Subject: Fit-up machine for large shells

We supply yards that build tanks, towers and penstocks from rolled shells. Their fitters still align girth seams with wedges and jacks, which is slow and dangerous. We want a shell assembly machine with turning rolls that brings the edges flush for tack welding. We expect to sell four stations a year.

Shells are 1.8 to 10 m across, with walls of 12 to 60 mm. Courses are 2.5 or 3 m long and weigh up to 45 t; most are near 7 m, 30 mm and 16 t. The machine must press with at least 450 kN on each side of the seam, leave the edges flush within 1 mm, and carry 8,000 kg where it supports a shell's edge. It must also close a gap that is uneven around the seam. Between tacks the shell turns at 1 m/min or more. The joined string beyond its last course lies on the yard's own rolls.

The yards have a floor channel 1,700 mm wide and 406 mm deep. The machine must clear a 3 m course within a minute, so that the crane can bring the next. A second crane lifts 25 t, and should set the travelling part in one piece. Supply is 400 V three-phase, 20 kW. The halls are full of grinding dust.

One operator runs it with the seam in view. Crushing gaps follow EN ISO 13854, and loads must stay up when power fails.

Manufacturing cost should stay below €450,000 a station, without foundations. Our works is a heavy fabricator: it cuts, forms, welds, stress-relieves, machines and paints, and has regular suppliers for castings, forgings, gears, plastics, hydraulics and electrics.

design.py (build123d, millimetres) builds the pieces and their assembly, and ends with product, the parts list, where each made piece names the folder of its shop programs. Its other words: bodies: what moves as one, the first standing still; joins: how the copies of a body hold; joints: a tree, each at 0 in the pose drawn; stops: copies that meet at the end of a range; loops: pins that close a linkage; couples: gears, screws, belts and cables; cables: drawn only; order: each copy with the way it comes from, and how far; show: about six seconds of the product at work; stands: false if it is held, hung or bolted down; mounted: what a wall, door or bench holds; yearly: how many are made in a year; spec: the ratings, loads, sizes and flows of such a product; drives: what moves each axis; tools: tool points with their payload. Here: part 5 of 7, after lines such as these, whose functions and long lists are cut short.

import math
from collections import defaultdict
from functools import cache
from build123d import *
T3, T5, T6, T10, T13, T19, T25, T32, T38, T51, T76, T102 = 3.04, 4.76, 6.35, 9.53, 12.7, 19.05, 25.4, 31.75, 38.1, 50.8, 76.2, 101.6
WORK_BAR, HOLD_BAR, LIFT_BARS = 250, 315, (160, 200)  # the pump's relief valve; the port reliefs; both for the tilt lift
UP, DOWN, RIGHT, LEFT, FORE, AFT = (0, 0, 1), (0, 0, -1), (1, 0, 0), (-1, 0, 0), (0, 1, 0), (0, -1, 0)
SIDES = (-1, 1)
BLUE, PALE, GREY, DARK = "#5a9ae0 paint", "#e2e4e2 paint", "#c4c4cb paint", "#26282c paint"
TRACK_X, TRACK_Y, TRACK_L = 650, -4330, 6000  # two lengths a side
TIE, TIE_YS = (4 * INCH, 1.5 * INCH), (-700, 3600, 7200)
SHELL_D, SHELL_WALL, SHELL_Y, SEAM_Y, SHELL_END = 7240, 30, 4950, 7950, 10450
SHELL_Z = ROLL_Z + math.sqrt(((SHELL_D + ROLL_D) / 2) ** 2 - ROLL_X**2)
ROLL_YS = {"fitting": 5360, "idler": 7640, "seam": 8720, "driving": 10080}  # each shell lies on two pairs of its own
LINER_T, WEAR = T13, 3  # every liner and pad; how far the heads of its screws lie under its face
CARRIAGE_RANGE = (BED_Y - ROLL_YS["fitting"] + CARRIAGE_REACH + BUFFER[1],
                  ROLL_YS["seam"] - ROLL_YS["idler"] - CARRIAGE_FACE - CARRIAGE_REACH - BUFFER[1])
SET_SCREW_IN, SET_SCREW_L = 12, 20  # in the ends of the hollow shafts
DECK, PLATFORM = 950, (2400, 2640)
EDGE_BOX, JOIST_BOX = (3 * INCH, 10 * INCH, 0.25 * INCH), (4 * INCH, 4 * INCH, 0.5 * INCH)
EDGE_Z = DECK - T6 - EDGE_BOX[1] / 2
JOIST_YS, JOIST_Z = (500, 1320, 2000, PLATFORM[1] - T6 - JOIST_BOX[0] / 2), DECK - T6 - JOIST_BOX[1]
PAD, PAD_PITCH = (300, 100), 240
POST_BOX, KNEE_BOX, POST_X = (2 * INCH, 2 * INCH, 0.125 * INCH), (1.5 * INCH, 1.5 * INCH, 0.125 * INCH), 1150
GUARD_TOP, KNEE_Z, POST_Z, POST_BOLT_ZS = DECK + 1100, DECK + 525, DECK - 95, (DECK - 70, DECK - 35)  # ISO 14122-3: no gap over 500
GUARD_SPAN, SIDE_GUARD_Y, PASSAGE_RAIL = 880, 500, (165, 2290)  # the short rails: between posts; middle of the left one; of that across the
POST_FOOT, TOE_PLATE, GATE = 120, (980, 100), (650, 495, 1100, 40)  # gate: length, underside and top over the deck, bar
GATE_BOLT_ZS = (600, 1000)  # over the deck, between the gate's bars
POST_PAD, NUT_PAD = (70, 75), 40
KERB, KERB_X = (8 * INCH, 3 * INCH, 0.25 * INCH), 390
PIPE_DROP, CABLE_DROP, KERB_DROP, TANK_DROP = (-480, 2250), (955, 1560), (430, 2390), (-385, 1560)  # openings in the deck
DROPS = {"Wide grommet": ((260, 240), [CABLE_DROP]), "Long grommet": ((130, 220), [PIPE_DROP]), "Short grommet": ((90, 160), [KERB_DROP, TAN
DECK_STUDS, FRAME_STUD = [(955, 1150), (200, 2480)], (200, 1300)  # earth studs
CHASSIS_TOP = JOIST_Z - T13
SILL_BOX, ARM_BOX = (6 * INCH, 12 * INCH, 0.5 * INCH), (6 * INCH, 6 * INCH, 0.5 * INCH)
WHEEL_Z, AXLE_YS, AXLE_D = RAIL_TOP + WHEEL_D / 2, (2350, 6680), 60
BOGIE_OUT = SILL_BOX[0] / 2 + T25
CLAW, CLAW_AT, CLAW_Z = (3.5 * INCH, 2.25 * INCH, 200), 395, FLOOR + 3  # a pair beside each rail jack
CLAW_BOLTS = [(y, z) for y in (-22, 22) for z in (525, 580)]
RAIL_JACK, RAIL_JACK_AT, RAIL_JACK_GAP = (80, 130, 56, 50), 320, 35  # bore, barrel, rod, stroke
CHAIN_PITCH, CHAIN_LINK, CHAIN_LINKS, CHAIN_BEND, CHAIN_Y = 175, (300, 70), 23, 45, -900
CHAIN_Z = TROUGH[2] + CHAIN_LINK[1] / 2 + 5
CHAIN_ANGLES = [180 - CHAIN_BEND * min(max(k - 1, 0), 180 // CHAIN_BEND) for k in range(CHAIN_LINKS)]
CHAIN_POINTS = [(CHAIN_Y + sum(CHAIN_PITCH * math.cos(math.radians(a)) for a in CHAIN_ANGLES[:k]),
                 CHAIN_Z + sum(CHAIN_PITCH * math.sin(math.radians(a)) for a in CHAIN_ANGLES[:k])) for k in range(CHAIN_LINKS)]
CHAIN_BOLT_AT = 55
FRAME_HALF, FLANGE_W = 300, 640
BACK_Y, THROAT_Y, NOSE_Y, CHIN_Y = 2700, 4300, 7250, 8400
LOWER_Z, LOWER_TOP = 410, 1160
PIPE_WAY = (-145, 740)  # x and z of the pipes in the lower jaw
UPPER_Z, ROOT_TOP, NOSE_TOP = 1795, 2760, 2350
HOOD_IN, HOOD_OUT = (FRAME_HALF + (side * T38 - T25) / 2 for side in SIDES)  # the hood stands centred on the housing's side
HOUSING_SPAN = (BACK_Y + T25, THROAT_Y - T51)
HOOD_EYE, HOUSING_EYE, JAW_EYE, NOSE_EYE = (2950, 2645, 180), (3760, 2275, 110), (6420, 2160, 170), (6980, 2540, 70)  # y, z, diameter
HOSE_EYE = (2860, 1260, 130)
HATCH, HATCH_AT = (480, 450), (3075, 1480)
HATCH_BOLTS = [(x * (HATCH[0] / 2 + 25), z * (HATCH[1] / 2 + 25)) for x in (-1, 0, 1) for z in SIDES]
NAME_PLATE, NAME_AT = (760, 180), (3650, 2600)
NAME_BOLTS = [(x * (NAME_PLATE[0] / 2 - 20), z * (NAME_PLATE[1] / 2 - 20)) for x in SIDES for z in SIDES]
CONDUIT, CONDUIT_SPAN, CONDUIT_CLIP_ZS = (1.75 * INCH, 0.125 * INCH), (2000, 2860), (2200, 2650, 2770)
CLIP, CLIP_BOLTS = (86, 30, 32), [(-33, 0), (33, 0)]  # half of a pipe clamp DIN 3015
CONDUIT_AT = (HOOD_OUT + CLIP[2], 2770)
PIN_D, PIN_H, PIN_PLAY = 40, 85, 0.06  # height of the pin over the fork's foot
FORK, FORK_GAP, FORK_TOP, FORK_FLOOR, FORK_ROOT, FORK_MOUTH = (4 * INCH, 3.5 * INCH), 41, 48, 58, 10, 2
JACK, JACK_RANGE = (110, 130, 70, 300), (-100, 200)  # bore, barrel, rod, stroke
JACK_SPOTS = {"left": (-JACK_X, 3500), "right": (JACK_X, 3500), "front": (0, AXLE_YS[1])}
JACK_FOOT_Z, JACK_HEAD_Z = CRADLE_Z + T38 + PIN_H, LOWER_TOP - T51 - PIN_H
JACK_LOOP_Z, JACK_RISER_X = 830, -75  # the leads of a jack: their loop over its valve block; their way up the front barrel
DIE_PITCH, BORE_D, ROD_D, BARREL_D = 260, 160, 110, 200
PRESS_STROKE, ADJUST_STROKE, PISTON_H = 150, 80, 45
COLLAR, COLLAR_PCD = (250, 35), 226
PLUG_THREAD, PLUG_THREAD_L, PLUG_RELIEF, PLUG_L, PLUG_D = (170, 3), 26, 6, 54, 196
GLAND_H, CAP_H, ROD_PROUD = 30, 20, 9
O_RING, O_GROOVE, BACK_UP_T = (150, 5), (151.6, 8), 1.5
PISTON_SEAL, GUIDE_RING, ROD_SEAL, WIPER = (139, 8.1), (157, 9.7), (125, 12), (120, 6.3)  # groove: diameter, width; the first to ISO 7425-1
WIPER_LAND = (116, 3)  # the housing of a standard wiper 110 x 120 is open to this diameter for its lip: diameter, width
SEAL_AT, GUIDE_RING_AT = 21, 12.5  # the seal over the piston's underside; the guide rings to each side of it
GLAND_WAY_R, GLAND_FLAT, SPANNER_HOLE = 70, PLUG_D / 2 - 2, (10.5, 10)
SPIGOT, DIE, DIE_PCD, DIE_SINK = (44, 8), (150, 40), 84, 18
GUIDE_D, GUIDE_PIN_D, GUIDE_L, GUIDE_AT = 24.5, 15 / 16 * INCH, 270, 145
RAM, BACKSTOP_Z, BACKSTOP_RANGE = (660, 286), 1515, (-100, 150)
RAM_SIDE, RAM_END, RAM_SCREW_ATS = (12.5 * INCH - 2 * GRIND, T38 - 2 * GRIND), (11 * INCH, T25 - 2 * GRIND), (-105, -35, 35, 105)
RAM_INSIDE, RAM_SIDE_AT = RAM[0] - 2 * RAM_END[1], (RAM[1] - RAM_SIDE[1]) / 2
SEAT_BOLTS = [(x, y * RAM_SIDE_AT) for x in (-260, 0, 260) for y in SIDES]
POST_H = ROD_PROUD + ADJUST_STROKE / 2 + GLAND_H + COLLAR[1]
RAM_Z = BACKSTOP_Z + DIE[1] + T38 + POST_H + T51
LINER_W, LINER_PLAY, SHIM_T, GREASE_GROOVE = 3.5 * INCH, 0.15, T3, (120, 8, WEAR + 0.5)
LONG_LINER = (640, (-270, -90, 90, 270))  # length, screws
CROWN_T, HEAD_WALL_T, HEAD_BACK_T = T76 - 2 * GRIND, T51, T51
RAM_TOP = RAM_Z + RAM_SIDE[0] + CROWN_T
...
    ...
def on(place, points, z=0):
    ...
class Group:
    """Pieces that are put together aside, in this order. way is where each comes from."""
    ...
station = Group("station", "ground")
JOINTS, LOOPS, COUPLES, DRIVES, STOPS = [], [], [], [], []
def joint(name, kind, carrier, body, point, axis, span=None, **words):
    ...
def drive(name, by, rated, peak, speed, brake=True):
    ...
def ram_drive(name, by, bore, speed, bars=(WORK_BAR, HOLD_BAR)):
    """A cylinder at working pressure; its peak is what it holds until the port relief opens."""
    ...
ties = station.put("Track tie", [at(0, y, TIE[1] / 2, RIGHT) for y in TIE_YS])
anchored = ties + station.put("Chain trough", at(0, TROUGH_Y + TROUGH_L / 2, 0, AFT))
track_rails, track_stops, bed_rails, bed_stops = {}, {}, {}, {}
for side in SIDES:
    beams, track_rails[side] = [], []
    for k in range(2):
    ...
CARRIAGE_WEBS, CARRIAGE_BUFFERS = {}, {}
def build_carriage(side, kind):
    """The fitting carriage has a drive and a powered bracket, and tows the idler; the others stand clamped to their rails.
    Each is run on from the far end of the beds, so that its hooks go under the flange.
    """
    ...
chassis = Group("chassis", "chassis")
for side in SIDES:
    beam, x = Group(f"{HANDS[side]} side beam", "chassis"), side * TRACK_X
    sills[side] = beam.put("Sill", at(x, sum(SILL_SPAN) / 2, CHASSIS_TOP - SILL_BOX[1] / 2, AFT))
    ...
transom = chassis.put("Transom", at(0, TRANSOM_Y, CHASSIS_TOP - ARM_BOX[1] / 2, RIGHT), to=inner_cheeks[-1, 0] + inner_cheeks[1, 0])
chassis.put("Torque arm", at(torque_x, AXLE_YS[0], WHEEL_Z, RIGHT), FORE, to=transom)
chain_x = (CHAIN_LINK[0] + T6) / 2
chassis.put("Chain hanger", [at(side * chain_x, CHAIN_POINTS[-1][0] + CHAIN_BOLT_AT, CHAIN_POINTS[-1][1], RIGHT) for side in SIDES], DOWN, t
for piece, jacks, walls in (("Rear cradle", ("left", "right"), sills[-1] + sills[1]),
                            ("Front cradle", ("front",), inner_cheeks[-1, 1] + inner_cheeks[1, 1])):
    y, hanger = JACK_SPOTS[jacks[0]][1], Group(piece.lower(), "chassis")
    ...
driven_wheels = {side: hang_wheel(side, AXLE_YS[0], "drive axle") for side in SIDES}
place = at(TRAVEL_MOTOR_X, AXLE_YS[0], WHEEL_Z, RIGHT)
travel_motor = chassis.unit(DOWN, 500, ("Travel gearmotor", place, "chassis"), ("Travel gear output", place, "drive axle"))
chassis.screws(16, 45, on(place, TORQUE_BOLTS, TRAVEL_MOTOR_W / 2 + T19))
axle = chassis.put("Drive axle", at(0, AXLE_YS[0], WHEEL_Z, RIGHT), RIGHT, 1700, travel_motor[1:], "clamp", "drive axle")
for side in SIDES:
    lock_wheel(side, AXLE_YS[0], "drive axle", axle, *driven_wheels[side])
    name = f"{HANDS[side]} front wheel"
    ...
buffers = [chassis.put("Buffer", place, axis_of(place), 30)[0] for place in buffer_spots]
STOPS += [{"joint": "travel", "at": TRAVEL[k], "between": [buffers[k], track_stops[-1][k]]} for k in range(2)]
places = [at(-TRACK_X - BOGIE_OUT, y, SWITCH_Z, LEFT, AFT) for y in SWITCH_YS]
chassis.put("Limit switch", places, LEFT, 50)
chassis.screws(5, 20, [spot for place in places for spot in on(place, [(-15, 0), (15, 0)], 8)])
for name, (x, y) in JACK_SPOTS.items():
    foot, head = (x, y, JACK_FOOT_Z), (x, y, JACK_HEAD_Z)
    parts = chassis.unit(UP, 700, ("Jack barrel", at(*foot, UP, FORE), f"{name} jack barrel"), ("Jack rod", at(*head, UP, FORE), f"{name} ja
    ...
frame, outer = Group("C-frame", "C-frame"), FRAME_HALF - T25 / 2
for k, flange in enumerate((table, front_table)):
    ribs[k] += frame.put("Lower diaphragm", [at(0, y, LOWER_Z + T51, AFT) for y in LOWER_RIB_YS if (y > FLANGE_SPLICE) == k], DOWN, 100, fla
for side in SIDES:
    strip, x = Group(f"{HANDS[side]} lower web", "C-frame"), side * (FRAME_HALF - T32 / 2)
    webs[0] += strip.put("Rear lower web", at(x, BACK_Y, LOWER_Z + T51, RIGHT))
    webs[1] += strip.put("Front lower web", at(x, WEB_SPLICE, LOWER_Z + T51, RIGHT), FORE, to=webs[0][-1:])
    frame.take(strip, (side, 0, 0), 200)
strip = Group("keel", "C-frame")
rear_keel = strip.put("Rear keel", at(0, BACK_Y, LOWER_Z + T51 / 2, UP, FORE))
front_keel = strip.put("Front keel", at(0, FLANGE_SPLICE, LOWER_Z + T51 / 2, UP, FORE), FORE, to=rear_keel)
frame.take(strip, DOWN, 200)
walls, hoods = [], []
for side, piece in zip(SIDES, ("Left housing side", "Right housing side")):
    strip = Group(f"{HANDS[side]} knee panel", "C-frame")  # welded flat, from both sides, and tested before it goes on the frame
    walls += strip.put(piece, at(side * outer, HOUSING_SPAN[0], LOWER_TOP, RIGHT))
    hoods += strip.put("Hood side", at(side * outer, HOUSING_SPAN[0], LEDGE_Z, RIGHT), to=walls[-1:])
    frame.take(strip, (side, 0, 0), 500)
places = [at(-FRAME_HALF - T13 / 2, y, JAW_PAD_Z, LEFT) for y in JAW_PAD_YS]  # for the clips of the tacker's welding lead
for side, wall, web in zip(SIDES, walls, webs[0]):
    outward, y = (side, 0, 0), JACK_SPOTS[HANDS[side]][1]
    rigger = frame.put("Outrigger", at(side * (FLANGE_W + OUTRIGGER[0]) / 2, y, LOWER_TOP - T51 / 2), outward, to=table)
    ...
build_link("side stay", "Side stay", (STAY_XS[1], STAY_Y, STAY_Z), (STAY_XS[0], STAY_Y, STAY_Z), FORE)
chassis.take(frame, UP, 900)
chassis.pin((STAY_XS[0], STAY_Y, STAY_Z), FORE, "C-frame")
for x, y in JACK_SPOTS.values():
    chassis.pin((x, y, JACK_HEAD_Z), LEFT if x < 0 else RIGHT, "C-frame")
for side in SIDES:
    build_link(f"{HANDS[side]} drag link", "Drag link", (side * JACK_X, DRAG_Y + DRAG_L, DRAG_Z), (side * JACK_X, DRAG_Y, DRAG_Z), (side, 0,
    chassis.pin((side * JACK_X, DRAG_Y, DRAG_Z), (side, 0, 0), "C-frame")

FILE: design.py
# ---------------------------------------------------------------- presses, backstops, pusher and tilt lift
def build_press(group, name, kind, place, stroke, out):
    """A cylinder with its collar on place, and its rod out by so much. Gives the place of its bolster."""
    body, way, back = group.body, axis_of(place), axis_of(place * Rot(180, 0, 0))
    gland_at, cap_at = place * Pos(0, 0, COLLAR[1]) * Rot(0, 180, 0), place * Pos(0, 0, COLLAR[1] - 2 * PLUG_L - PISTON_H - stroke)
    tip, groove = place * Pos(0, 0, COLLAR[1] + GLAND_H + ROD_PROUD + out), Pos(0, 0, PLUG_L - 4 - (O_GROOVE[1] - BACK_UP_T) / 2)
    behind, seal_at = groove * Pos(0, 0, -O_GROOVE[1] / 2), tip * Pos(0, 0, SEAL_AT - stroke - PLUG_L - GLAND_H - ROD_PROUD - PISTON_H)
    press = Group(f"{name} cylinder", body)
    piston = Group(f"{name} piston", name)
    gland = Group(f"{name} gland", body)
    cap = Group(f"{name} cap", body)
    barrel = press.put(f"{kind} barrel", place)
    ram = piston.put(f"{kind} piston", tip)
    piston.put("Piston seal", seal_at, back, 50, ram, "press")  # seals are stretched into their grooves
    for side in SIDES:
        piston.put("Guide ring", seal_at * Pos(0, 0, side * GUIDE_RING_AT), way if side > 0 else back, 20, ram, "snap")
    press.take(piston, way, 320)
    plug = gland.put("Press gland", gland_at)
    gland.put("Rod seal", gland_at * Pos(0, 0, ROD_SEAL[1] / 2), back, 60)
    gland.put("Wiper", gland_at * Pos(0, 0, WIPER_LAND[1] - GLAND_H), way, 20)
    gland.put("Back-up ring", gland_at * behind, back, 20)
    gland.put("O-ring", gland_at * groove, back, 20, plug, "press")
    press.take(gland, way, 150)
    plug = cap.put("Press cap", cap_at)
    cap.put("Back-up ring", cap_at * behind, way, 20)
    cap.put("O-ring", cap_at * groove, way, 20, plug, "press")
    press.take(cap, back, 80)
    press.put("Fitting", cap_at * at(0, 0, -CAP_H, DOWN), back, 15)
    press.put("Pressure sensor", cap_at * at(0, 50, -CAP_H, DOWN), back, 15)
    port = gland_at * at(0, GLAND_FLAT, -GLAND_H / 2, FORE)
    press.put("Fitting", port, axis_of(port), 15)
    group.take(press, way, 380)
    group.screws(10, 50, on(place, circle_of(COLLAR_PCD, 4), COLLAR[1]))
    joint(name, "slide", body, name, tip.position, way, (-out, stroke - out))
    ram_drive(name, barrel + ram, BORE_D, 10 if stroke == PRESS_STROKE else 4)
    return tip


def build_die(group, name, tip, body):
    tool = Group(f"{name} bolster", body)
    tool.put("Bolster", tip * Pos(0, 0, T38 / 2))
    tool.put("Guide pin", tip * Pos(GUIDE_AT, 0, 0), axis_of(tip * Rot(180, 0, 0)), 30)
    group.take(tool, axis_of(tip), 300)
    die = group.put("Die", tip * Pos(0, 0, T38), axis_of(tip), 20, body=body)
    group.screws(16, 80, on(tip, circle_of(DIE_PCD, 4), T38 + DIE[1] - DIE_SINK), body)
    return die[0]


DIES, unit = {}, Group("press unit", "C-frame")
seat = at(0, SEAM_Y, LOWER_TOP + T51 / 2, UP, FORE)
unit.put("Seat plate", seat)
for way, name in zip(SIDES, ("new shell press", "joined shell press")):
    tip = build_press(unit, name, "Press", at(0, SEAM_Y + way * DIE_PITCH / 2, LOWER_TOP + T51, UP, FORE), PRESS_STROKE, 0)
    DIES[name] = build_die(unit, name, tip * Rot(0, 0, 90 - 90 * way), name)
chassis.take(unit, UP, 400)
chassis.screws(12, 70, on(seat, SEAT_BOLTS, T51 / 2), "C-frame")

head = Group("head", "C-frame")
head_back = at(0, HEAD_Y - HEAD_BACK_T / 2, UPPER_Z, AFT)
flange = head.put("Head back", head_back)
cheeks = head.put("Head cheek", [at(side * (HEAD_IN[1] + T38 / 2), SEAM_Y, HEAD_Z, RIGHT) for side in SIDES], FORE, to=flange)
roof = head.put("Head roof", at(0, SEAM_Y, HEAD_ROOF + ROOF_T / 2, UP, FORE), to=cheeks)
head.put("Head wall", [at(0, SEAM_Y + way * (HEAD_IN[0] + HEAD_WALL_T / 2), HEAD_FOOT, AFT) for way in SIDES], DOWN, 750, cheeks + roof)
head.put("Hose block", at(*HEAD_BLOCK_AT), LEFT, 50, cheeks[:1])
for way in (UP, DOWN):
    head.put("Fitting", at(*HEAD_BLOCK_AT, way) * Pos(0, 0, HOSE_BLOCK_T / 2), way, 15)
place = at(0, SEAM_Y, HEAD_ROOF - BACKSTOP_FLANGE[2], DOWN, AFT)
ram_drive("backstop", head.unit(DOWN, 1150, ("Backstop barrel", place, "C-frame"), ("Backstop rod", place, "backstop")), BACKSTOP[0], 9)
head.screws(20, 90, on(at(0, SEAM_Y, HEAD_ROOF, UP, FORE), BACKSTOP_BOLTS, ROOF_T))
backstop_sensor = place * at(*BACKSTOP_SENSOR[0], FORE)
head.put("Pressure sensor", backstop_sensor, LEFT, 15)
for side in SIDES:
    z = LINER_TOP - LONG_LINER[0] / 2
    beside = [at(side * HEAD_IN[1], SEAM_Y + way * LINER_SIDE_AT, z, (-side, 0, 0)) for way in SIDES]
    before = [at(way * LINER_END_AT, SEAM_Y + side * HEAD_IN[0], z, (0, -side, 0)) for way in SIDES]
    for wall, places in ((T38, beside), (HEAD_WALL_T, before)):
        head.put("Long shim", [place * Pos(0, 0, SHIM_T / 2) for place in places], DOWN, 700)
        head.put("Long liner", [place * Pos(0, 0, SHIM_T + LINER_T / 2) for place in places], DOWN, 700)
        head.sunk_screws("Liner screw", [place * Pos(0, step, SHIM_T + LINER_T) for place in places for step in LONG_LINER[1]])
        nipples = [place * at(0, 0, -wall, DOWN) for place in places]
        head.put("Grease nipple", nipples, axis_of(nipples[0]), 10)
place = at(DESK_PLUG_AT[0], HEAD_Y, DESK_PLUG_AT[1], FORE, UP)
head.unit(UP, 300, ("Desk socket", place, "C-frame"), ("Desk plug", place, "C-frame"))
head.screws(6, 16, on(place, box_bolts(DESK_PLUG), 4), room=2 * DESK_PLUG[2])
head.by_way_of((0, 0, 600))
joint("backstop", "slide", "C-frame", "backstop", (0, SEAM_Y, RAM_TOP), DOWN, BACKSTOP_RANGE)
ram = Group("ram", "backstop")
ram.put("Ram crown", at(0, SEAM_Y, RAM_TOP - CROWN_T / 2, UP, FORE))
ram.put("Ram side", [at(side * RAM_SIDE_AT, SEAM_Y, RAM_Z + RAM_SIDE[0] / 2, FORE, UP) for side in SIDES], DOWN)
for way in SIDES:
    place = at(0, SEAM_Y + way * (RAM[0] - RAM_END[1]) / 2, (RAM_Z + RAM_TOP) / 2, UP, (way, 0, 0))
    ram.put("Ram end", place, (0, way, 0))
    ram.sunk_screws("Ram screw", [place * spot for spot in ram_end_screws()])
ram.screws(12, 100, on(at(0, SEAM_Y, RAM_TOP, UP, FORE), SEAT_BOLTS))
head.take(ram, DOWN, 600)
head.screws(16, 100, on(at(0, SEAM_Y, RAM_TOP - CROWN_T, DOWN, FORE), circle_of(DIE_PCD, 4)), "backstop")
unit, seat = Group("backstop unit", "backstop"), at(0, SEAM_Y, RAM_Z - T51 / 2, DOWN, FORE)
unit.put("Seat plate", seat)
tip = build_press(unit, "adjustable backstop", "Adjuster", at(0, SEAM_Y - DIE_PITCH / 2, RAM_Z - T51, DOWN, AFT), ADJUST_STROKE, ADJUST_STROKE / 2)
DIES["adjustable backstop"] = build_die(unit, "adjustable backstop", tip, "adjustable backstop")
place = at(0, SEAM_Y + DIE_PITCH / 2, RAM_Z - T51, DOWN, FORE)
unit.put("Backstop post", place, DOWN, 40)
unit.screws(10, 50, on(place, circle_of(COLLAR_PCD, 4), COLLAR[1]))
DIES["backstop"] = build_die(unit, "fixed backstop", place * Pos(0, 0, POST_H), "backstop")
head.take(unit, DOWN, 400)
head.screws(12, 70, on(seat, SEAT_BOLTS, T51 / 2), "backstop")
chassis.take(head, FORE, 1200)
# The key takes the head's shear. Its moment pulls on the lowest bolts with 156 kN at the relief's pressure, against 196 of least preload.
chassis.put("Head bolt", [at(x, HEAD_Y, UPPER_Z + z, FORE) for x, z in HEAD_BOLTS], FORE, HEAD_BOLT[1] + 2, body="C-frame")

unit, place = Group("pusher cylinder", "C-frame"), at(0, THROAT_Y, PUSHER_Z, FORE)
ram_drive("pusher", unit.unit(FORE, 600, ("Pusher barrel", place, "C-frame"), ("Pusher rod", place, "pusher")), PUSHER[0], 10)
pusher_sensor = place * at(*PUSHER_SENSOR[0], DOWN)
unit.put("Pressure sensor", pusher_sensor, AFT, 15)
chassis.take(unit, FORE, 600)
chassis.screws(16, 55, on(place, FLANGE_BOLTS, FLANGE[1]), "C-frame")
joint("pusher", "slide", "C-frame", "pusher", place.position, FORE, (0, PUSHER[3]))
chassis.put("Spacer rod", at(0, PUSH_PIN_Y - ROD_EYE_L - SPACER[1] / 2, PUSHER_Z, AFT), FORE, 50, body="pusher")
centre = (0, PUSH_PIN_Y, PUSHER_Z)
chassis.unit(FORE, 50, ("Rod eye", at(*centre, FORE, UP), "pusher"), ("Rod eye ball", at(*centre, RIGHT), "pusher"))
sled = Group("sled", "pusher")
shoe = sled.put("Sled sole", at(0, SLED_Y, SLED_ZS[0] - T38 / 2))
uprights = sled.put("Push plate", at(0, PUSH_FACE_Y - T51 / 2, sum(SLED_ZS) / 2, AFT), to=shoe)
sled.fork(centre, RIGHT, FORE, uprights)
uprights += sled.put("Sled cheek", [at(side * (SLED[0] / 2 - T19), *centre[1:], RIGHT) for side in SIDES], AFT, to=shoe + uprights)
sled.put("Sled roof", at(0, SLED_Y, SLED_ZS[1] + T25 / 2), to=uprights)
for z, way in ((SLED_ZS[0] - T38, DOWN), (SLED_ZS[1] + T25, UP)):
    places = [at(0, SLED_Y + side * SLED_PAD_AT, z, way) for side in SIDES]
    sled.put("Sled pad", [place * Pos(0, 0, LINER_T / 2) for place in places], way, 30)
    sled.sunk_screws("Liner screw", [place * Pos(x, 0, LINER_T) for place in places for x in SLED_PAD_BOLTS])
sled.put("Spacer rod", [at(side * SPARE_SPACER_AT[0], SLED_Y + SPARE_SPACER_AT[1], SLED_ZS[0] + SPACER[1] / 2, DOWN) for side in SIDES], UP, 50)
chassis.take(sled, path=[[0, 400, 0], [800, 0, 0]])
chassis.pin(centre, RIGHT, "pusher")
for side in SIDES:
    chassis.put("Sled lip", at(side * SLED_LIP_X, SLED_Y, SLED_ZS[0] - T38 - SLED_LIP[1] / 2, AFT), (side, 0, 0), 50, body="pusher")
    chassis.screws(12, 60, [at(side * SLED_LIP_X, SLED_Y + y, SLED_ZS[0]) for y in SLED_LIP_BOLTS], "pusher")

place = at(0, LIFT_Y, LOWER_TOP, UP, FORE)
ram_drive("tilt lift", chassis.unit(UP, 560, ("Lift barrel", place, "C-frame"), ("Lift rod", place, "tilt lift")), LIFT[0], 5, LIFT_BARS)
chassis.screws(16, 55, on(place, FLANGE_BOLTS, FLANGE[1]), "C-frame")
joint("tilt lift", "slide", "C-frame", "tilt lift", place.position, UP, (0, LIFT[3]))
yoke, tip = Group("lift fork", "tilt lift"), place * Pos(0, 0, LIFT_TIP)
centre = tuple(tip.position + Vector(0, 0, T38 + LIFT_AXLE_H))
along_axle = lambda y, way=FORE: at(0, LIFT_Y + y, centre[2], way)
along_pins = lambda x, way=RIGHT: at(x, *centre[1:], way)
base = yoke.put("Lift base", tip * Pos(0, 0, T38 / 2))
yoke.put("Lift lug", [along_pins(side * LIFT_LUG_AT) for side in SIDES], UP, 150, base)
yoke.put("Guide pin", tip * Pos(LIFT_GUIDE_AT, 0, 0), DOWN, 30)
chassis.take(yoke, UP, 280)
chassis.screws(16, 65, on(tip, LIFT_BOLTS, T38), "tilt lift", LIFT_AXLE_H + LIFT_LUG[1] + 5)
rocker = Group("rocker", "lift rocker")
bars = rocker.put("Rocker side", along_pins(-(ROCKER_GAP + T32) / 2))
ends = rocker.put("Rocker end", [along_axle(side * ROCKER_END_AT, AFT) for side in SIDES], RIGHT, 50, bars)
bars += rocker.put("Rocker side", along_pins((ROCKER_GAP + T32) / 2), RIGHT, 50, ends)
for side, bar in zip(SIDES, bars):
    rocker.put("Rocker bush", along_pins(side * (ROCKER_GAP / 2 + T32), (side, 0, 0)), (side, 0, 0), 40, [bar], "press")
chassis.take(rocker, UP, 130)
for side in SIDES:
    chassis.pin(along_pins(side * (ROCKER_GAP + FORK[1]) / 2).position, (side, 0, 0), "tilt lift")
    chassis.put("Set screw", at(side * LIFT_LUG_AT, LIFT_Y, centre[2] + (PIN_D - PIN_PLAY) / 2 + SET_SCREW_L), UP, 50, body="tilt lift")
joint("lift rocker", "hinge", "tilt lift", "lift rocker", centre, RIGHT, (-ROCKER_TILT, ROCKER_TILT), holds_by="load")
STOPS += [{"joint": "lift rocker", "at": -side * ROCKER_TILT, "between": [end, *base]} for side, end in zip(SIDES, ends)]
roller = Group("lift roller", "lift roller")
tread = roller.put("Lift roller", along_axle(0))
for side in SIDES:
    roller.put("Lift bush", along_axle(side * LIFT_ROLLER_W / 2, (0, side, 0)), (0, side, 0), 70, tread, "press")
chassis.take(roller, UP, 130)
chassis.put("Lift axle", at(*centre, FORE, UP), AFT, 300, body="lift rocker")
for side, sunk in zip(SIDES, (0, LIFT_DIMPLE[1] + 0.5)):
    chassis.put("Set screw", at(0, LIFT_Y + side * ROCKER_END_AT, centre[2] + (LIFT_AXLE_D - LIFT_AXLE_PLAY) / 2 + SET_SCREW_L - sunk), UP, 30,
                body="lift rocker")
    chassis.put("Grease nipple", along_axle(side * LIFT_AXLE_L / 2, (0, side, 0)), (0, side, 0), 30, body="lift rocker")
joint("lift roller", "hinge", "lift rocker", "lift roller", centre, FORE)


def build_valves(where, body, lines):
    """A manifold with its six valves. lines: the ports of each station that have a pipe; the one with none unloads the pump."""
    x, y, z = MANIFOLD_ATS[where]
    bank, place, (width, height, length) = Group(f"{where} valves", body), at(x, y, z + MANIFOLD[1] / 2, AFT), MANIFOLD
    bank.put("Manifold", place)
    for ports, station, plates in zip(lines, STATION_ATS, STACKS[where]):
        for k, piece in enumerate((*plates, "Valve" if ports else "Unloading valve")):
            bank.put(piece, place * Pos(0, height / 2 + k * SANDWICH_H, station), UP, 50)
        stack = len(plates) * SANDWICH_H + VALVE_H
        bank.put(VALVE_SCREWS[len(plates)], [place * at(a, height / 2 + stack, station + b, FORE) for a, b in VALVE_BOLTS], UP, stack + VALVE_GRIP + 2)
    ports = {(k, port): place * at(-width / 2, height / 2 - depth, station, LEFT) for k, station in enumerate(STATION_ATS)
             for port, depth in WORK_DEPTHS.items()}
    bank.put("Fitting", [spot for (k, port), spot in ports.items() if port in lines[k]], LEFT, 15)
    if spare := [spot for (k, port), spot in ports.items() if port not in lines[k]]:
        bank.put("Port plug", spare, LEFT, 15)
    for end in SIDES:
        level, line = height / 2 - GALLERY[1], "Port plug" if where == "frame" and end < 0 else "Line fitting"
        for piece, spot in (("Port plug", at(GALLERY_X, level, end * length / 2, (0, 0, end))), (line, at(-GALLERY_X, level, end * length / 2, (0, 0, end))),
                            (line, at(width / 2, level, end * RETURN_AT, RIGHT))):
            bank.put(piece, place * spot, axis_of(place * spot), 15)
    return bank, [place * at(a, height / 2, b, FORE) for a, b in MANIFOLD_BOLTS]


bank, bolts = build_valves("frame", "C-frame", ["AB"] * STATIONS)
chassis.take(bank, path=[[0, 0, 130], [600, 0, 0]])
chassis.screws(8, 100, bolts, "C-frame", room=110)
place = at(FRAME_HALF + T5 / 2, *HATCH_AT, RIGHT)
chassis.put("Hatch", place, RIGHT, 50, body="C-frame")
chassis.screws(8, 20, on(place, HATCH_BOLTS, T5 / 2), "C-frame")
place = at(-HOOD_OUT - T3 / 2, *NAME_AT, LEFT)
chassis.put("Name plate", place, LEFT, 50, body="C-frame")
chassis.screws(6, 12, on(place, NAME_BOLTS, T3 / 2), "C-frame")
chassis.put("Clip pad", at((FRAME_HALF + HOOD_OUT) / 2, CONDUIT_AT[1], CONDUIT_CLIP_ZS[0], RIGHT), RIGHT, 50, body="C-frame")
clips = chassis.put("Conduit clip", [at(*CONDUIT_AT, z, LEFT) for z in CONDUIT_CLIP_ZS], RIGHT, 50, body="C-frame")
conduit = chassis.put("Conduit", at(*CONDUIT_AT, sum(CONDUIT_SPAN) / 2), RIGHT, 100, clips, "clamp", "C-frame")
places = [at(*CONDUIT_AT, z, RIGHT) for z in CONDUIT_CLIP_ZS]
chassis.put("Conduit clip", places, RIGHT, 50, conduit, "clamp", "C-frame")
chassis.screws(6, 80, [spot for place in places for spot in on(place, CLIP_BOLTS, CLIP[2])], "C-frame")
for z, way in zip(CONDUIT_SPAN, (DOWN, UP)):
    chassis.put("Conduit bush", at(*CONDUIT_AT, z, way), way, 20, conduit, "press", "C-frame")
chassis.put("Hose grommet", at(-FRAME_HALF, *HOSE_EYE[:2], LEFT), LEFT, 40, walls[:1], "glue", "C-frame")
chassis.put("Hood grommet", at(HOOD_OUT, *HOOD_EYE[:2], RIGHT), RIGHT, 50, hoods[1:], "glue", "C-frame")
chassis.screws(10, 16, [at(FRAME_STUD[0], BACK_Y, FRAME_STUD[1], AFT)], "C-frame")

# ---------------------------------------------------------------- desk
# The arm swings back along the jaw before the frame is lowered, and so enters shells from 2.5 m. For smaller ones it is unplugged and
# comes off with the four screws of its swivel, and the machine is worked from the pendant.
arm, (arm_y, arm_z) = Group("desk arm", "desk"), ARM_AT
pivot, hang = at(-ARM_PIVOT, arm_y, arm_z, UP, LEFT), Pos(-ARM_REACH, arm_y, DESK_TOP) * Rot(0, 0, DESK_TURN)
swivel = chassis.unit(LEFT, 100, ("Swivel bracket", pivot, "C-frame"), ("Swivel knuckle", pivot, "desk"))
chassis.screws(12, 30, on(at(-ARM_ROOT, arm_y, arm_z, LEFT), ARM_BOLTS), "C-frame")
joint("desk", "hinge", "C-frame", "desk", pivot.position, UP, (0, ARM_SWING), holds_by=swivel)
last = arm.put("Arm beam", at(-ARM_PIVOT - ARM_SOCKET - ARM_BEAM_L / 2, arm_y, arm_z, LEFT, DOWN))
corner = Vector(ARM_ELBOW - ARM_REACH, arm_y, arm_z)
for angle in ELBOW_ANGLES:
    way = Vector(LEFT).rotate(Axis.Y, -angle)
    last = arm.put("Arm elbow", at(*(corner + way * ELBOW_L / 2), tuple(way), tuple(Vector(DOWN).rotate(Axis.Y, -angle))), LEFT, to=last)
    corner += way * ELBOW_L
last = arm.put("Arm drop", at(-ARM_REACH, arm_y, (arm_z - ARM_ELBOW + DESK_TOP + T13) / 2, DOWN), DOWN, to=last)
foot = Group("arm foot", "desk")
flange = foot.put("Arm flange", hang * Pos(0, 0, T13 / 2))
foot.put("Arm collar", at(-ARM_REACH, arm_y, DESK_TOP + T13 + ARM_COLLAR_H / 2), UP, 50, flange)
arm.take(foot, DOWN, 100)
join(flange, last)
arm.put("Desk housing", hang, DOWN)
for place in on(hang, ARM_BOLTS, T13):
    arm.screws(12, 25, [place])
gap_sensor = hang * at(*DESK_SENSOR, -DESK[2], DOWN)
arm.put("Gap sensor", gap_sensor, DOWN, 60)
arm.put("Panel nut", gap_sensor * Pos(0, 0, -4), UP, 50)
panel, desk_face = Group("desk panel", "desk"), hang * at(0, DESK[1] / 2 + T3 / 2, -DESK[2] / 2, FORE, LEFT)
panel.put("Desk panel", desk_face)
for piece, spots in (("Stop button", [DESK_STOP]), ("Joystick", DESK_STICKS), ("Push button", DESK_BUTTONS), ("Hand button", DESK_HANDS)):
    panel.put(piece, on(desk_face, spots, T3 / 2), axis_of(desk_face), 60)
    panel.put("Panel nut", on(desk_face, spots, -T3 / 2), axis_of(desk_face * Rot(180, 0, 0)), 50)
arm.take(panel, axis_of(desk_face), 100)
arm.screws(6, 12, on(desk_face, DESK_BOLTS, T3 / 2))
chassis.take(arm, LEFT, 300)
for side in SIDES:
    chassis.screws(10, 20, [pivot * at(x, side * ARM_TUBE[0] / 2, 0, (0, side, 0)) for x in ARM_SCREW_ATS], "desk")
place = at(T13 - ARM_ROOT, *NOSE_BOX_AT, LEFT)
chassis.put("Nose box", place, LEFT, 50, body="C-frame")
chassis.screws(6, 16, on(place, box_bolts(NOSE_BOX), 4), "C-frame")
chassis.put("Stop button", place * Pos(0, 0, NOSE_BOX[2]), LEFT, 60, body="C-frame")

# ---------------------------------------------------------------- platform
platform, half = Group("platform", "chassis"), PLATFORM[0] / 2
rear = platform.put("Rear edge", at(0, EDGE_BOX[0] / 2, EDGE_Z, RIGHT))
edges = [platform.put("Side edge", at(side * (half - EDGE_BOX[0] / 2), (EDGE_BOX[0] / 2 + PLATFORM[1] - T6) / 2, EDGE_Z, FORE, (-side, 0, 0)), FORE,
                      to=rear)[0] for side in SIDES]
joists = platform.put("Joist", [at(0, y, JOIST_Z + JOIST_BOX[1] / 2, RIGHT) for y in JOIST_YS], to=edges)
for side, edge in zip(SIDES, edges):
    platform.put("Edge cap", at(side * (half - EDGE_BOX[0] / 2), PLATFORM[1] - T6 / 2, EDGE_Z, AFT), FORE, to=[edge])
    platform.put("Post shelf", at(side * half, PLATFORM[1] / 2, DECK - 35, UP, (0, -side, 0)), (side, 0, 0), to=[edge])
platform.put("Post shelf", [at(x, 0, POST_Z - T10 / 2, UP, LEFT) for x in (-POST_X, 0, POST_X)], AFT, to=rear)
platform.put("Post pad", [at(x, -T19 / 2, POST_Z + POST_PAD[1] / 2, AFT) for x in (-POST_X, 0, POST_X)], AFT, to=rear)
rear_deck = platform.put("Rear deck", at(0, 0, DECK - T6 / 2), to=rear + edges + joists[:2])
deck = platform.put("Front deck", at(0, PLATFORM[1] / 2, DECK - T6 / 2), to=edges + joists[1:])
platform.put("Kerb", at((half + KERB_X) / 2, PLATFORM[1] - KERB[1], DECK + KERB[0] / 2, LEFT, DOWN), to=deck)
for x, y in DECK_BOLTS:
    platform.put("Nut pad", at(x, y, DECK - T6 - T13 / 2), DOWN, 50, deck if y > PLATFORM[1] / 2 else rear_deck)
for name, (_, spots) in DROPS.items():
    platform.put(name, on(at(0, 0, DECK), spots), UP, 20, deck, "glue")
platform.screws(10, 16, on(at(0, 0, DECK), DECK_STUDS))
platform.put("Rear toe plate", at(0, T6 / 2, DECK + TOE_PLATE[1] / 2, AFT), to=rear_deck)
platform.put("Side toe plate", at(T6 / 2 - half, T6 + TOE_PLATE[0] / 2, DECK + TOE_PLATE[1] / 2, LEFT, AFT), to=rear_deck)
side_posts, passage_posts = [SIDE_GUARD_Y + way * GUARD_SPAN / 2 for way in SIDES], []
for y in side_posts:
    platform.put("Post shelf", at(-half, y, POST_Z - T10 / 2, UP, FORE), LEFT, to=edges[:1])
    platform.put("Post pad", at(-half - T19 / 2, y, POST_Z + POST_PAD[1] / 2, LEFT, AFT), LEFT, to=edges[:1])
x, y = PASSAGE_RAIL
for way in SIDES:
    foot = platform.put("Post foot", at(x + way * GUARD_SPAN / 2, y, DECK + T10 / 2), to=deck)
    passage_posts += platform.put("Deck post", at(x + way * GUARD_SPAN / 2, y, (DECK + T10 + GUARD_TOP - POST_BOX[0] / 2) / 2, UP, (-way, 0, 0)),
                                  to=foot)
platform.put("Short knee rail", at(x, y, KNEE_Z, RIGHT), AFT, to=passage_posts)
platform.put("Short hand rail", at(x, y, GUARD_TOP - POST_BOX[0] / 2, RIGHT, DOWN), to=passage_posts)
chassis.take(platform, UP, 400)
chassis.screws(12, 25, [at(side * TRACK_X + way * PAD_PITCH / 2, y, CHASSIS_TOP, DOWN) for side in SIDES for way in SIDES for y in JOIST_YS])
guard, y = Group("guard rail", "chassis"), -T19 - POST_BOX[1] / 2
rail = guard.put("Hand rail", at(0, y, GUARD_TOP - POST_BOX[0] / 2, RIGHT, DOWN))
posts = guard.put("Middle post", at(0, y, (POST_Z + GUARD_TOP - POST_BOX[0]) / 2), DOWN, to=rail)
guard.put("Post sleeve", [at(0, y, z, AFT) for z in POST_BOLT_ZS], AFT, 60, posts)
for side in SIDES:
    corner = guard.put("Corner post", at(side * POST_X, y, (POST_Z + GUARD_TOP - POST_BOX[0] / 2) / 2, UP, (-side, 0, 0)), DOWN, to=rail)
    guard.put("Post sleeve", [at(side * POST_X, y, z, AFT) for z in POST_BOLT_ZS], AFT, 60, corner)
    guard.put("Knee rail", at(side * POST_X / 2, y, KNEE_Z, RIGHT), AFT, to=posts + corner)
guard.put("Nut pad", [at(POST_X, T13 / 2 - T19, DECK + z, FORE) for z in GATE_BOLT_ZS], FORE, 50, corner)  # for the gate, on the right corner post
chassis.take(guard, AFT, 200)
chassis.screws(10, 65, [at(x, -T19 - POST_BOX[1], z, AFT) for x in (-POST_X, 0, POST_X) for z in POST_BOLT_ZS])
chassis.put("Gate", at(POST_X, T13 - T19, DECK, RIGHT), RIGHT, 500)  # it closes the way up, as far as the cabinet
chassis.screws(10, 16, [at(POST_X, T13 - T19 + T6, DECK + z, FORE) for z in GATE_BOLT_ZS], room=40)
guard, x, side_ends = Group("side guard", "chassis"), -half - T19 - POST_BOX[1] / 2, []
rail = guard.put("Short hand rail", at(x, SIDE_GUARD_Y, GUARD_TOP - POST_BOX[0] / 2, FORE, DOWN))
for way, y in zip(SIDES, side_posts):
    corner = guard.put("Corner post", at(x, y, (POST_Z + GUARD_TOP - POST_BOX[0] / 2) / 2, UP, (0, -way, 0)), DOWN, to=rail)
    guard.put("Post sleeve", [at(x, y, z, LEFT) for z in POST_BOLT_ZS], LEFT, 60, corner)
    side_ends += corner
guard.put("Short knee rail", at(x, SIDE_GUARD_Y, KNEE_Z, FORE), LEFT, to=side_ends)
chassis.take(guard, LEFT, 200)
chassis.screws(10, 65, [at(-half - T19 - POST_BOX[1], y, z, LEFT) for y in side_posts for z in POST_BOLT_ZS])

# ---------------------------------------------------------------- power unit
tank = Group("power unit", "chassis")
bottom = tank.put("Tank bottom", at(TANK_X, TANK_Y, TANK_Z + T5 / 2))
tank.put("Tank baffle", at(TANK_X + 160, TANK_Y - 200 + T5, TANK_Z + T5 + 150, RIGHT), to=bottom)
sides = tank.put("Tank side", [at(TANK_X + side * (TANK[0] - T5) / 2, TANK_Y, (TANK_Z + RIM_Z) / 2, RIGHT) for side in SIDES], to=bottom)
tank_walls = list(sides)
for way in SIDES:
    end = tank.put("Tank end", at(TANK_X, TANK_Y + way * (TANK[1] - T5) / 2, (DECK + RIM_Z) / 2, AFT), (0, way, 0), to=bottom + sides)
    tank.put("Tank foot", at(TANK_X, TANK_Y + way * TANK_FOOT_Y, DECK + TANK_FOOT[1] / 2, (-way, 0, 0), (0, -way, 0)), DOWN, to=end)
    tank_walls += end
tank.put("Hose block", [at(HOSE_BLOCK_X, *spot) for spot in HOSE_BLOCK_ATS.values()], LEFT, 50, sides[:1])
tank.put("Hose block", at(*DRAIN_AT, TANK_Z - HOSE_BLOCK_T / 2), DOWN, 50, bottom)
tank.put("Port plug", at(*DRAIN_AT, TANK_Z - HOSE_BLOCK_T, DOWN), DOWN, 15)
tank.put("Tank rim", at(TANK_X, TANK_Y, RIM_Z + T10 / 2), to=tank_walls)
tank.put("Lid gasket", at(TANK_X, TANK_Y, RIM_Z + T10 + GASKET_GAP / 2))
cover = Group("tank lid", "chassis")
lid = cover.put("Tank lid", at(TANK_X, TANK_Y, LID_TOP - T13 / 2))

cover.put("Motor rail", [at(PUMP_X + x, PUMP_Y + MOTOR_RAIL_Y, LID_TOP + MOTOR_RAIL[1] / 2, AFT) for x, y in MOTOR_FEET[::2]], to=lid)
cover.put("Suction grommet", at(*SUCTION_AT, LID_TOP), UP, 20, lid, "glue")
tank.take(cover)
tank.screws(8, 25, on(at(TANK_X, TANK_Y, LID_TOP), LID_BOLTS))
pump, shaft_at = Group("pump set", "chassis"), at(PUMP_X, PUMP_Y, PUMP_Z, AFT)
motor = pump.unit(UP, 500, ("Pump motor", at(PUMP_X, PUMP_Y, PUMP_Z), "chassis"), ("Pump rotor", shaft_at, "pump shaft"))
coupling = pump.put("Pump coupling", shaft_at, AFT, 100, motor[1:], "press", "pump shaft")
pump.put("Bell housing", shaft_at, AFT, 200)
pump.screws(16, 40, on(shaft_at * Rot(180, 0, 0), circle_of(MOTOR_PCD, 4), 18))
place = shaft_at * Pos(0, 0, BELL_L)
join(pump.unit(AFT, 100, ("Pump", place, "chassis"), ("Pump shaft", place, "pump shaft"))[1:], coupling, "press")
joint("pump shaft", "hinge", "chassis", "pump shaft", shaft_at.position, AFT)
drive("pump shaft", motor, 72, 180, 8760, brake=False)
pump.screws(12, 35, on(shaft_at, circle_of(PUMP_PCD, 2, 0), BELL_L + 16))
tank.take(pump)
tank.screws(12, 40, on(at(PUMP_X, PUMP_Y, PUMP_Z - MOTOR_H), MOTOR_FEET, 20))
place = at(*COOLER_AT) * at(0, -COOLER[1] / 2, 0, AFT)
parts = tank.unit(UP, 300, ("Oil cooler", at(*COOLER_AT), "chassis"), ("Fan guard", place, "chassis"), ("Fan motor", place, "chassis"),
                  ("Cooler fan", place, "cooler fan"))
joint("cooler fan", "hinge", "chassis", "cooler fan", place.position, AFT)
drive("cooler fan", parts[2:], 1.7, 3.5, 8400, brake=False)
tank.screws(8, 16, on(at(*COOLER_AT[:2], LID_TOP), COOLER_FEET, 6))
bank, bolts = build_valves("tank", "chassis", ["AB", "AB", "AB", "A", "A", ""])
tank.take(bank)
tank.screws(8, 100, bolts)
tank.put("Return filter", at(*FILTER_AT, LID_TOP), UP, 300)
tank.screws(8, 25, on(at(*FILTER_AT, LID_TOP), FILTER_BOLTS, 12))
tank.put("Relief valve", at(*RELIEF_AT, LID_TOP), UP, 50)
tank.screws(8, 70, on(at(*RELIEF_AT, LID_TOP), RELIEF_BOLTS, 60))
for way in (UP, DOWN):
    tank.put("Line fitting", [at(HOSE_BLOCK_X, y, z + way[2] * HOSE_BLOCK_T / 2, way) for y, z in HOSE_BLOCK_ATS.values()], way, 15)
tank.put("Breather", at(*BREATHER_AT, LID_TOP), UP, 20)
tank.put("Level sensor", at(*LEVEL_AT, LID_TOP), UP, 270)
chassis.take(tank)
chassis.screws(10, 30, [at(x, y, DECK + TANK_FOOT[1]) for x, y in TANK_BOLTS])

# ---------------------------------------------------------------- cabinet
chassis.put("Cabinet", at(*CABINET_AT, DECK))
floor_bolts = [copy_of("Screw M10x20", place, "chassis") for place in on(at(*CABINET_AT, DECK), CABINET_BOLTS, 3)]
chassis.steps.append({"put": floor_bolts, "path": [[0, 0, 2 * PLINTH_H], [-CABINET[0], 0, 0]]})  # in through the door openings
chassis.put("Lifting eye", on(at(*CABINET_AT, DECK), EYE_SPOTS, CABINET[2]), UP, 30)
cabinet_stop = at(CABINET_AT[0] + CABINET_STOP[0], CABINET_AT[1] + CABINET[1] / 2, DECK + CABINET_STOP[1], FORE)
chassis.put("Stop button", cabinet_stop, FORE, 60)
pendant_socket = at(CABINET_AT[0] + PENDANT_SOCKET[0], cabinet_stop.position.Y, DECK + PENDANT_SOCKET[1], FORE)
chassis.put("Pendant socket", pendant_socket, FORE, 60)
chassis.put("Panel nut", [place * Pos(0, 0, -5) for place in (cabinet_stop, pendant_socket)], AFT, 200)
chassis.by_way_of((-2 * CABINET[0], 0, 0))
place = at(CABINET_AT[0] + PENDANT_AT[0], cabinet_stop.position.Y, DECK + PENDANT_AT[1], FORE, LEFT)
holder = chassis.put("Pendant holder", place, FORE, 50)
chassis.screws(6, 12, on(place, HOLDER_BOLTS, HOLDER_WALL))
unit, pendant = Group("pendant", "chassis"), place * Pos(0, 0, 11.5)
join(unit.put("Pendant", pendant), holder, "rests")
unit.put("Stop button", pendant * Pos(0, PENDANT_STOP, PENDANT[2]), FORE, 60)
chassis.take(unit, path=[[0, 0, HOLDER_CUP + 10], [0, 150, 0]])
for bay, y in enumerate(DOOR_YS):
    panel, face = Group(f"mounting plate {bay + 1}", "chassis"), at(PANEL_X - PANEL_T / 2, y, DOOR_Z, LEFT, AFT)
    spot = lambda a, b: face * Pos(-a, b, 0)
    panel.put("Mounting plate", face * Pos(0, 0, -PANEL_T / 2))
    rails = dict(zip(DIN_RAIL_ZS, panel.put("DIN rail", [spot(0, z) for z in DIN_RAIL_ZS], LEFT, 30)))
    panel.screws(5, 8, on(face, [(side * DIN_BOLT, z) for z in DIN_RAIL_ZS for side in SIDES], 1))
    for name, (bays, (a, z), *_) in MODULES.items():
        if bay in bays:
            panel.put(name, spot(a, z), FORE, 700, [rails[z]], "clamp")
    places = [spot(*INVERTER_ATS[k]) for in_bay, k in INVERTERS if in_bay == bay]
    panel.put("Inverter", places, LEFT, 30)
    panel.screws(5, 8, [place * Pos(0, side * (INVERTER[1] / 2 + 12), 3) for place in places for side in SIDES])
    chassis.take(panel, LEFT, 500)
    chassis.screws(8, 16, on(face, PANEL_BOLTS))
    door, front = Group(f"door {bay + 1}", "chassis"), at(CABINET_AT[0] - CABINET[0] / 2, y, DOOR_Z, LEFT)
    door.put(("Switch door", "Plain door")[bay], front)
    hinges = on(front, [(-DOOR[0] / 2 - 1, z) for z in HINGE_ZS])
    door.put("Door hinge", hinges, LEFT, 30)
    door.screws(6, 20, [place * Pos(HINGE_BOLT, 0, 6) for place in hinges])
    for piece, spots in (("Door lock", LOCK_ATS), ("Pilot lamp", [LAMP_AT]))[:2 - bay]:
        door.put(piece, on(front, spots), LEFT, 60)
        door.put("Panel nut", on(front, spots, -2), RIGHT, 60)
    if bay == 0:
        door.put("Isolator handle", front * Pos(*ISOLATOR_AT, 0), LEFT, 400)
        door.put("Panel nut", front * Pos(*ISOLATOR_AT, -2), RIGHT, 400)
    chassis.take(door, LEFT, 400)
    chassis.screws(6, 20, [place * Pos(-HINGE_BOLT, 0, 6) for place in hinges])

# ---------------------------------------------------------------- drag chain, and the machine on its track
station.put("Chain anchor", [at(side * chain_x, CHAIN_Y - CHAIN_BOLT_AT, CHAIN_Z, RIGHT) for side in SIDES], to=ties[:1])
supply_box = at(SUPPLY_X, SUPPLY_Y, TIE[1])
station.put("Supply box", supply_box)
station.screws(8, 20, on(supply_box, [(x * SUPPLY_BOLT_X, y * SUPPLY_BOLT_Y) for x in SIDES for y in SIDES], 4))
link_bodies = ["ground", *[f"chain link {k}" for k in range(2, CHAIN_LINKS)], "chassis"]
link_places = [Pos(0, y, z) * Rot(angle, 0, 0) for (y, z), angle in zip(CHAIN_POINTS, CHAIN_ANGLES)]
station.steps += [{"put": [copy_of("Chain link", place, body)], "in_place": "opened"}
                  for place, body in zip(link_places, link_bodies)]  # cheeks sprung over pins
for k in range(1, CHAIN_LINKS - 1):
    bent = CHAIN_ANGLES[k - 1] - CHAIN_ANGLES[k]
    joint(link_bodies[k], "hinge", link_bodies[k - 1], link_bodies[k], (0, *CHAIN_POINTS[k]), LEFT, (-bent - 2, CHAIN_BEND + 2 - bent),
          **({"limp": True} if k > 1 else {}))
LOOPS.append({"between": link_bodies[-2:], "at": [0, *CHAIN_POINTS[-1]], "axis": list(LEFT)})
# The claws are hooked on the rails, and the front bogies lowered over them.
claw_spots = [(side * TRACK_X, AXLE_YS[1] + end * CLAW_AT) for side in SIDES for end in SIDES]
for way in SIDES:
    station.put("Rail claw", [at(x + way * (SILL_BOX[0] - CLAW[1]) / 2, y, CLAW_Z, UP, (0, way, 0)) for x, y in claw_spots], (way, 0, 0), 30,
                body="chassis")
    station.by_way_of((0, 0, 400))
station.take(chassis, UP, 3000)
for way in SIDES:
    station.screws(20, 60, [at(x + way * BOGIE_OUT, y + dy, z, (way, 0, 0)) for x, y in claw_spots for dy, z in CLAW_BOLTS], "chassis")
for (y, z), body in (((CHAIN_Y - CHAIN_BOLT_AT, CHAIN_Z), "ground"), ((CHAIN_POINTS[-1][0] + CHAIN_BOLT_AT, CHAIN_POINTS[-1][1]), "chassis")):
    for side in SIDES:
        station.screws(8, 14, [at(side * (chain_x + T6 / 2), y, z + way * 18, (side, 0, 0)) for way in SIDES], body)
for side in SIDES:
    for kind in ROLL_YS:
        build_carriage(side, kind)
    STOPS += [{"joint": f"{HANDS[side]} carriage", "at": run, "between": [CARRIAGE_BUFFERS[side, end], met]}
              for end, run, met in zip(SIDES, CARRIAGE_RANGE, (bed_stops[side][0], CARRIAGE_WEBS[side, "seam"][0]))]
station.put("Oil can", at(*CAN_AT, DECK), UP, 1200, [name for name in BODIES["chassis"] if name.startswith("Rear deck")], "rests", "chassis")
for piece, y, carrier in (("New shell", SHELL_Y, "left carriage"), ("Joined shell", SEAM_Y, "ground")):
    station.put(piece, at(0, y, SHELL_Z, FORE), FORE, SHELL_END + 1500 - y, body=piece.lower())
    joint(piece.lower(), "turn-slide", carrier, piece.lower(), (0, SEAM_Y, SHELL_Z), UP, about=list(FORE), loose=True,
          range={"slide": [0, 50], "turn": [-360, 360]})


# ================================================================ hoses, pipes and cables
CABLES, HOSE, PIPE, SHEATH = [], "black rubber", BLUE, "#c4c4cb plastic"
EARTH = "#9ab820 plastic"


def cable(d, finish, *route, bend=None):
    """A run over its corners, each rounded as far as its legs allow. A name among them is the body that carries those which follow."""
    corners, through = [], []
    for item in route:
        if isinstance(item, str):
            body = item
        else:
            corners.append((body, Vector(item)))
    legs = [b - a for (_, a), (_, b) in zip(corners, corners[1:])]
    room = [leg.length / (1 if k in (0, len(legs) - 1) else 2) for k, leg in enumerate(legs)]
    spots = [(*corners[0], legs[0])]
    for k, (body, corner) in enumerate(corners[1:-1]):
        ease = min((bend or 4 * d) * max(math.tan(math.radians(legs[k].get_angle(legs[k + 1])) / 2), 0.2), *room[k:k + 2])
        spots += [(body, corner - legs[k].normalized() * ease, legs[k]), (body, corner + legs[k + 1].normalized() * ease, legs[k + 1])]
    for body, point, way in spots + [(*corners[-1], legs[-1])]:
        if not through or (point - Vector(through[-1][1])).length > 1:
            through.append([body, [round(c, 1) for c in point], [round(c, 3) for c in way.normalized()]])
    CABLES.append({"d": d, "finish": finish, "through": through})


def work_port(where, valve, port):
    x, y, z = MANIFOLD_ATS[where]
    return x - MANIFOLD[0] / 2 - FITTING_L, y - STATION_ATS[valve], z + MANIFOLD[1] - WORK_DEPTHS[port]


def gallery_port(where, port, end):
    x, y, z = MANIFOLD_ATS[where]
    across, along = (-GALLERY_X, MANIFOLD[2] / 2 + FITTING_L) if port == "P" else (MANIFOLD[0] / 2 + FITTING_L, RETURN_AT)
    return x + across, y + end * along, z + MANIFOLD[1] - GALLERY[1]


def wire_valves(where, body):
    """Loops from solenoid to solenoid, and on to the reducing and float plates. Gives the first plug."""
    x, y, z = MANIFOLD_ATS[where]
    stations = [(y - valve, z + MANIFOLD[1] + len(plates) * SANDWICH_H, plates) for valve, plates in zip(STATION_ATS, STACKS[where])]
    plugs = [(x + side * 68, along, foot + 100) for side in SIDES for along, foot, _ in stations[::side]]
    for a, b in zip(plugs, plugs[1:]):
        top = max(a[2], b[2]) + 26
        cable(6, HOSE, body, a, (*a[:2], top), (*b[:2], top), b)
    for along, foot, plates in stations:
        for k, piece in enumerate(plates[::-1]):
            if piece != "Relief plate":
                out, high, low = x + REDUCER_REACH + 25 + 12 * k, foot + 82 + 10 * k, foot - (k + 0.5) * SANDWICH_H
                cable(6, HOSE, body, (x + 82, along, high), (out, along, high), (out, along, low), (x + REDUCER_REACH, along, low))
    return plugs[0]


def to_jack(name, lane):
    """From under the platform to the valve block of a jack. The last length is held on the barrel and leans with it, as the frame swings aside."""
    x, y = JACK_SPOTS[name]
    side, port = 1 if x > 0 else -1, (x + (lane - 1) * 16 * (1 if x > 0 else -1), y + 80)
    barrel, end = f"{name} jack barrel", [(*port, JACK_LOOP_Z), (*port, JACK_FOOT_Z + 55 + barrel_length(JACK))]
    if x:
        run, beside = (side * (first + 13 * lane) for first in (505, 495))
        return [(run, 2400, 808), (run, 2900, 808), barrel, (beside, y - 200, JACK_LOOP_Z), (beside, port[1], JACK_LOOP_Z), *end]
    return [*along_sill(side, lane + 1), (-640 + 13 * lane, y + 20 * lane, 852), (-400, y + 20 * lane, 852), (-400, y + 20 * lane, 200),
            barrel, *[(JACK_RISER_X, y + 20 * lane, z) for z in (200, JACK_LOOP_Z)], *end]


def along_sill(side, lane):
    x = side * (492 - 13 * lane)
    return [(x, 2400, 808), (x, 2700, 808), (x, 2800, 852), (side * (653 - 13 * lane), 3100, 852)]


def from_tank(valve, port, lane, onward):
    """A pipe from a valve, down the tank's side and through the deck."""
    x, y, z = work_port("tank", valve, port)
    out, low, drop = x - (70 if port == "A" else 40), 1120 + 30 * (port == "B"), (-535 + 14 * lane, PIPE_DROP[1] - 80 + 20 * lane)
    across = [(*drop, 900), (onward[0][0], drop[1], 900)] if onward[0][0] > 0 else [(*drop, 900)]
    cable(10, PIPE, "chassis", (x, y, z), (out, y, z), (out, y, low), (*drop, low), *across, (onward[0][0], drop[1], 808), *onward)


# Both sections of the pump feed the relief valve's block, and that both manifolds, at 250 bar, 21 l/min; the oil comes back through cooler and filter.
# While no axis moves, the unloading valve lets it pass from P to T without pressure. Valves, pipes and hoses are rated for 350 bar.
# The controller sets the reducing valves. With the frame afloat, the backstop closes at 15 bar, presses and adjuster at 10 (20 kN); only when
# the sensors show both dies of a pair on the shell do they get more: the backstop 130 bar against one press, and 250 against both.
# The pusher moves only while the rail jacks clamp. With the dies open it gets 25 bar (20 kN), too little to slide a shell. With the joined shell
# gripped it gets 190 (149 kN): the rail clamps take the 49 that slide both shells, and each die 50. The full 250 are for sections over 30 t.
cable(20, PIPE, "chassis", (*RELIEF_AT, LID_TOP + 30), (*RELIEF_AT, TANK_Z + 120))
cable(SUCTION_D, PIPE, "chassis", (*SUCTION_AT, TANK_Z + 80), (*SUCTION_AT, PUMP_Z - 75))
cable(16, HOSE, "chassis", (PUMP_X - 52, 1280, 1800), (-790, 1280, 1800), (-870, RELIEF_AT[1], 1688), (RELIEF_AT[0] + 45, RELIEF_AT[1], 1688))
inlet, outlet, cooler_x = gallery_port("tank", "P", -1), gallery_port("tank", "T", 1), COOLER_AT[0] - COOLER[0] / 2
cable(28, HOSE, "chassis", (PUMP_X, 1430, PUMP_Z + 95), (PUMP_X, 1430, 2290), (*RELIEF_AT, 2290), (*RELIEF_AT, LID_TOP + 60), bend=200)
cable(15, PIPE, "chassis", (inlet[0], RELIEF_AT[1] + 40, inlet[2]), inlet)
cable(28, HOSE, "chassis", outlet, (-825, *outlet[1:]), (-825, 2330, outlet[2]), (-930, 2330, 1880), (-1050, 2270, 2330), (-1200, 2440, 2300),
      (-1210, COOLER_AT[1], 1760), (cooler_x, COOLER_AT[1], 1760), bend=140)

cable(22, PIPE, "chassis", (cooler_x + COOLER[0], COOLER_AT[1], 1760), (-440, COOLER_AT[1], 1760), (-440, 1330, 1760),
      (FILTER_AT[0], 1270, LID_TOP + 190), (FILTER_AT[0], FILTER_AT[1] + 85, LID_TOP + 190))
for port, end, lane in (("P", 1, 0), ("T", -1, 1)):
    (x, y, z), (block_y, block_z), tip = gallery_port("tank", port, end), HOSE_BLOCK_ATS[port], HOSE_BLOCK_T / 2 + FITTING_L
    goal = gallery_port("frame", port, -1)
    if port == "P":
        on_lid, in_housing = [(x, y + 150, z), (HOSE_BLOCK_X, y + 150, z)], [(goal[0], 2745, goal[2])]
    else:
        on_lid, in_housing = [(x + 60, y, z), (x + 60, block_y, z)], [(0, 2775, 1230), (240, 2775, 1230), (240, *goal[1:])]
    cable(15, PIPE, "chassis", (x, y, z), *on_lid, (HOSE_BLOCK_X, block_y, z), (HOSE_BLOCK_X, block_y, block_z + tip))
    eye = (HOSE_EYE[0] - 16 + 32 * lane, HOSE_EYE[1])
    cable(24, HOSE, "chassis", (HOSE_BLOCK_X, block_y, block_z - tip), (HOSE_BLOCK_X - 20, block_y, 1030),
          (-360 + 30 * lane, block_y - 130 * end, 1030), (-360 + 30 * lane, 2630, 1030), (-510 + 30 * lane, 2770, 1030),
          (-510 + 30 * lane, 3130 + 32 * lane, 1030), "C-frame", (-480, 3130 + 32 * lane, eye[1]), (-480, *eye), (-240, *eye),
          (-130, 2745 + 30 * lane, in_housing[0][2]), *in_housing, goal, bend=130)
for valve, name in enumerate(JACK_SPOTS):
    for k, port in enumerate("AB"):
        from_tank(valve, port, 2 * valve + k, to_jack(name, 2 * k))
for k, side in enumerate(SIDES):
    first, second = ((side * TRACK_X, AXLE_YS[1] + way * RAIL_JACK_AT) for way in SIDES)
    from_tank(3 + k, "A", 6 + k, [*along_sill(side, 0), (first[0], first[1] - 200, 852), (*first, 875), (*first, CHASSIS_TOP)])
    cable(10, PIPE, "chassis", (*first, CHASSIS_TOP), (*first, 875), (*second, 875), (*second, CHASSIS_TOP))

JAW_WAY_Z, HEAD_WAY_Y, WELL_Y = UPPER_Z + T38 + 290, 7470, HOUSING_SPAN[0] + 300
PRESS_CAP_Z = LOWER_TOP + T51 + COLLAR[1] - 2 * PLUG_L - PISTON_H - PRESS_STROKE - CAP_H - FITTING_L
ADJUSTER_CAP_Z = RAM_Z - T51 - COLLAR[1] + 2 * PLUG_L + PISTON_H + ADJUST_STROKE + CAP_H + FITTING_L
GLAND_X, NEW_Y = -GLAND_FLAT - FITTING_L, SEAM_Y - DIE_PITCH / 2


def in_lower_jaw(y, lane, end_y):
    x, z = PIPE_WAY[0] + 15 * (lane - 3), PIPE_WAY[1]
    return [(x, y, 1200), (x, y, z), (x, end_y, z)]


def in_upper_jaw(lane):
    x = -70 + 20 * lane
    return [(x, WELL_Y, JAW_WAY_Z), (x, HEAD_WAY_Y, JAW_WAY_Z)]


def down_the_ram(x, tip_x):
    """A loop above the roof has slack for the slide's stroke."""
    way_y = SEAM_Y + RAM_WAY_AT
    return [(x, HEAD_WAY_Y, 2660), "backstop", (tip_x / 4, way_y, 2660), (tip_x / 4, way_y, 2025), (tip_x, NEW_Y, 2025),
            (tip_x, NEW_Y, ADJUSTER_CAP_Z)]


def from_frame(valve, port, x, *onward, finish=PIPE):
    _, y, z = start = work_port("frame", valve, port)
    cable(10, finish, "C-frame", start, (x, y, z), *onward)


for valve, y in enumerate((NEW_Y, NEW_Y + DIE_PITCH)):
    rod_z = LOWER_TOP + T51 + COLLAR[1] + GLAND_H / 2
    for lane, port, end in ((2 * valve, "A", [(0, y, 740), (0, y, PRESS_CAP_Z)]),
                            (2 * valve + 1, "B", [(-215, y, 740), (-215, y, rod_z), (GLAND_X, y, rod_z)])):
        from_frame(valve + 1, port, -190 + 15 * lane, *in_lower_jaw(work_port("frame", valve + 1, port)[1], lane, y - 150)[1:], *end)
lift_z, pusher_y = LOWER_TOP + FLANGE[1] - barrel_length(LIFT) - LIFT_STOP_TUBE - 20, THROAT_Y + FLANGE[1] - barrel_length(PUSHER) - 20
block_top = HEAD_ROOF - BACKSTOP_FLANGE[2] + BACKSTOP_L + BACKSTOP_BLOCK[2]
head_in, head_out = (Vector(HEAD_BLOCK_AT) + (0, 0, way * (HOSE_BLOCK_T / 2 + FITTING_L)) for way in SIDES)
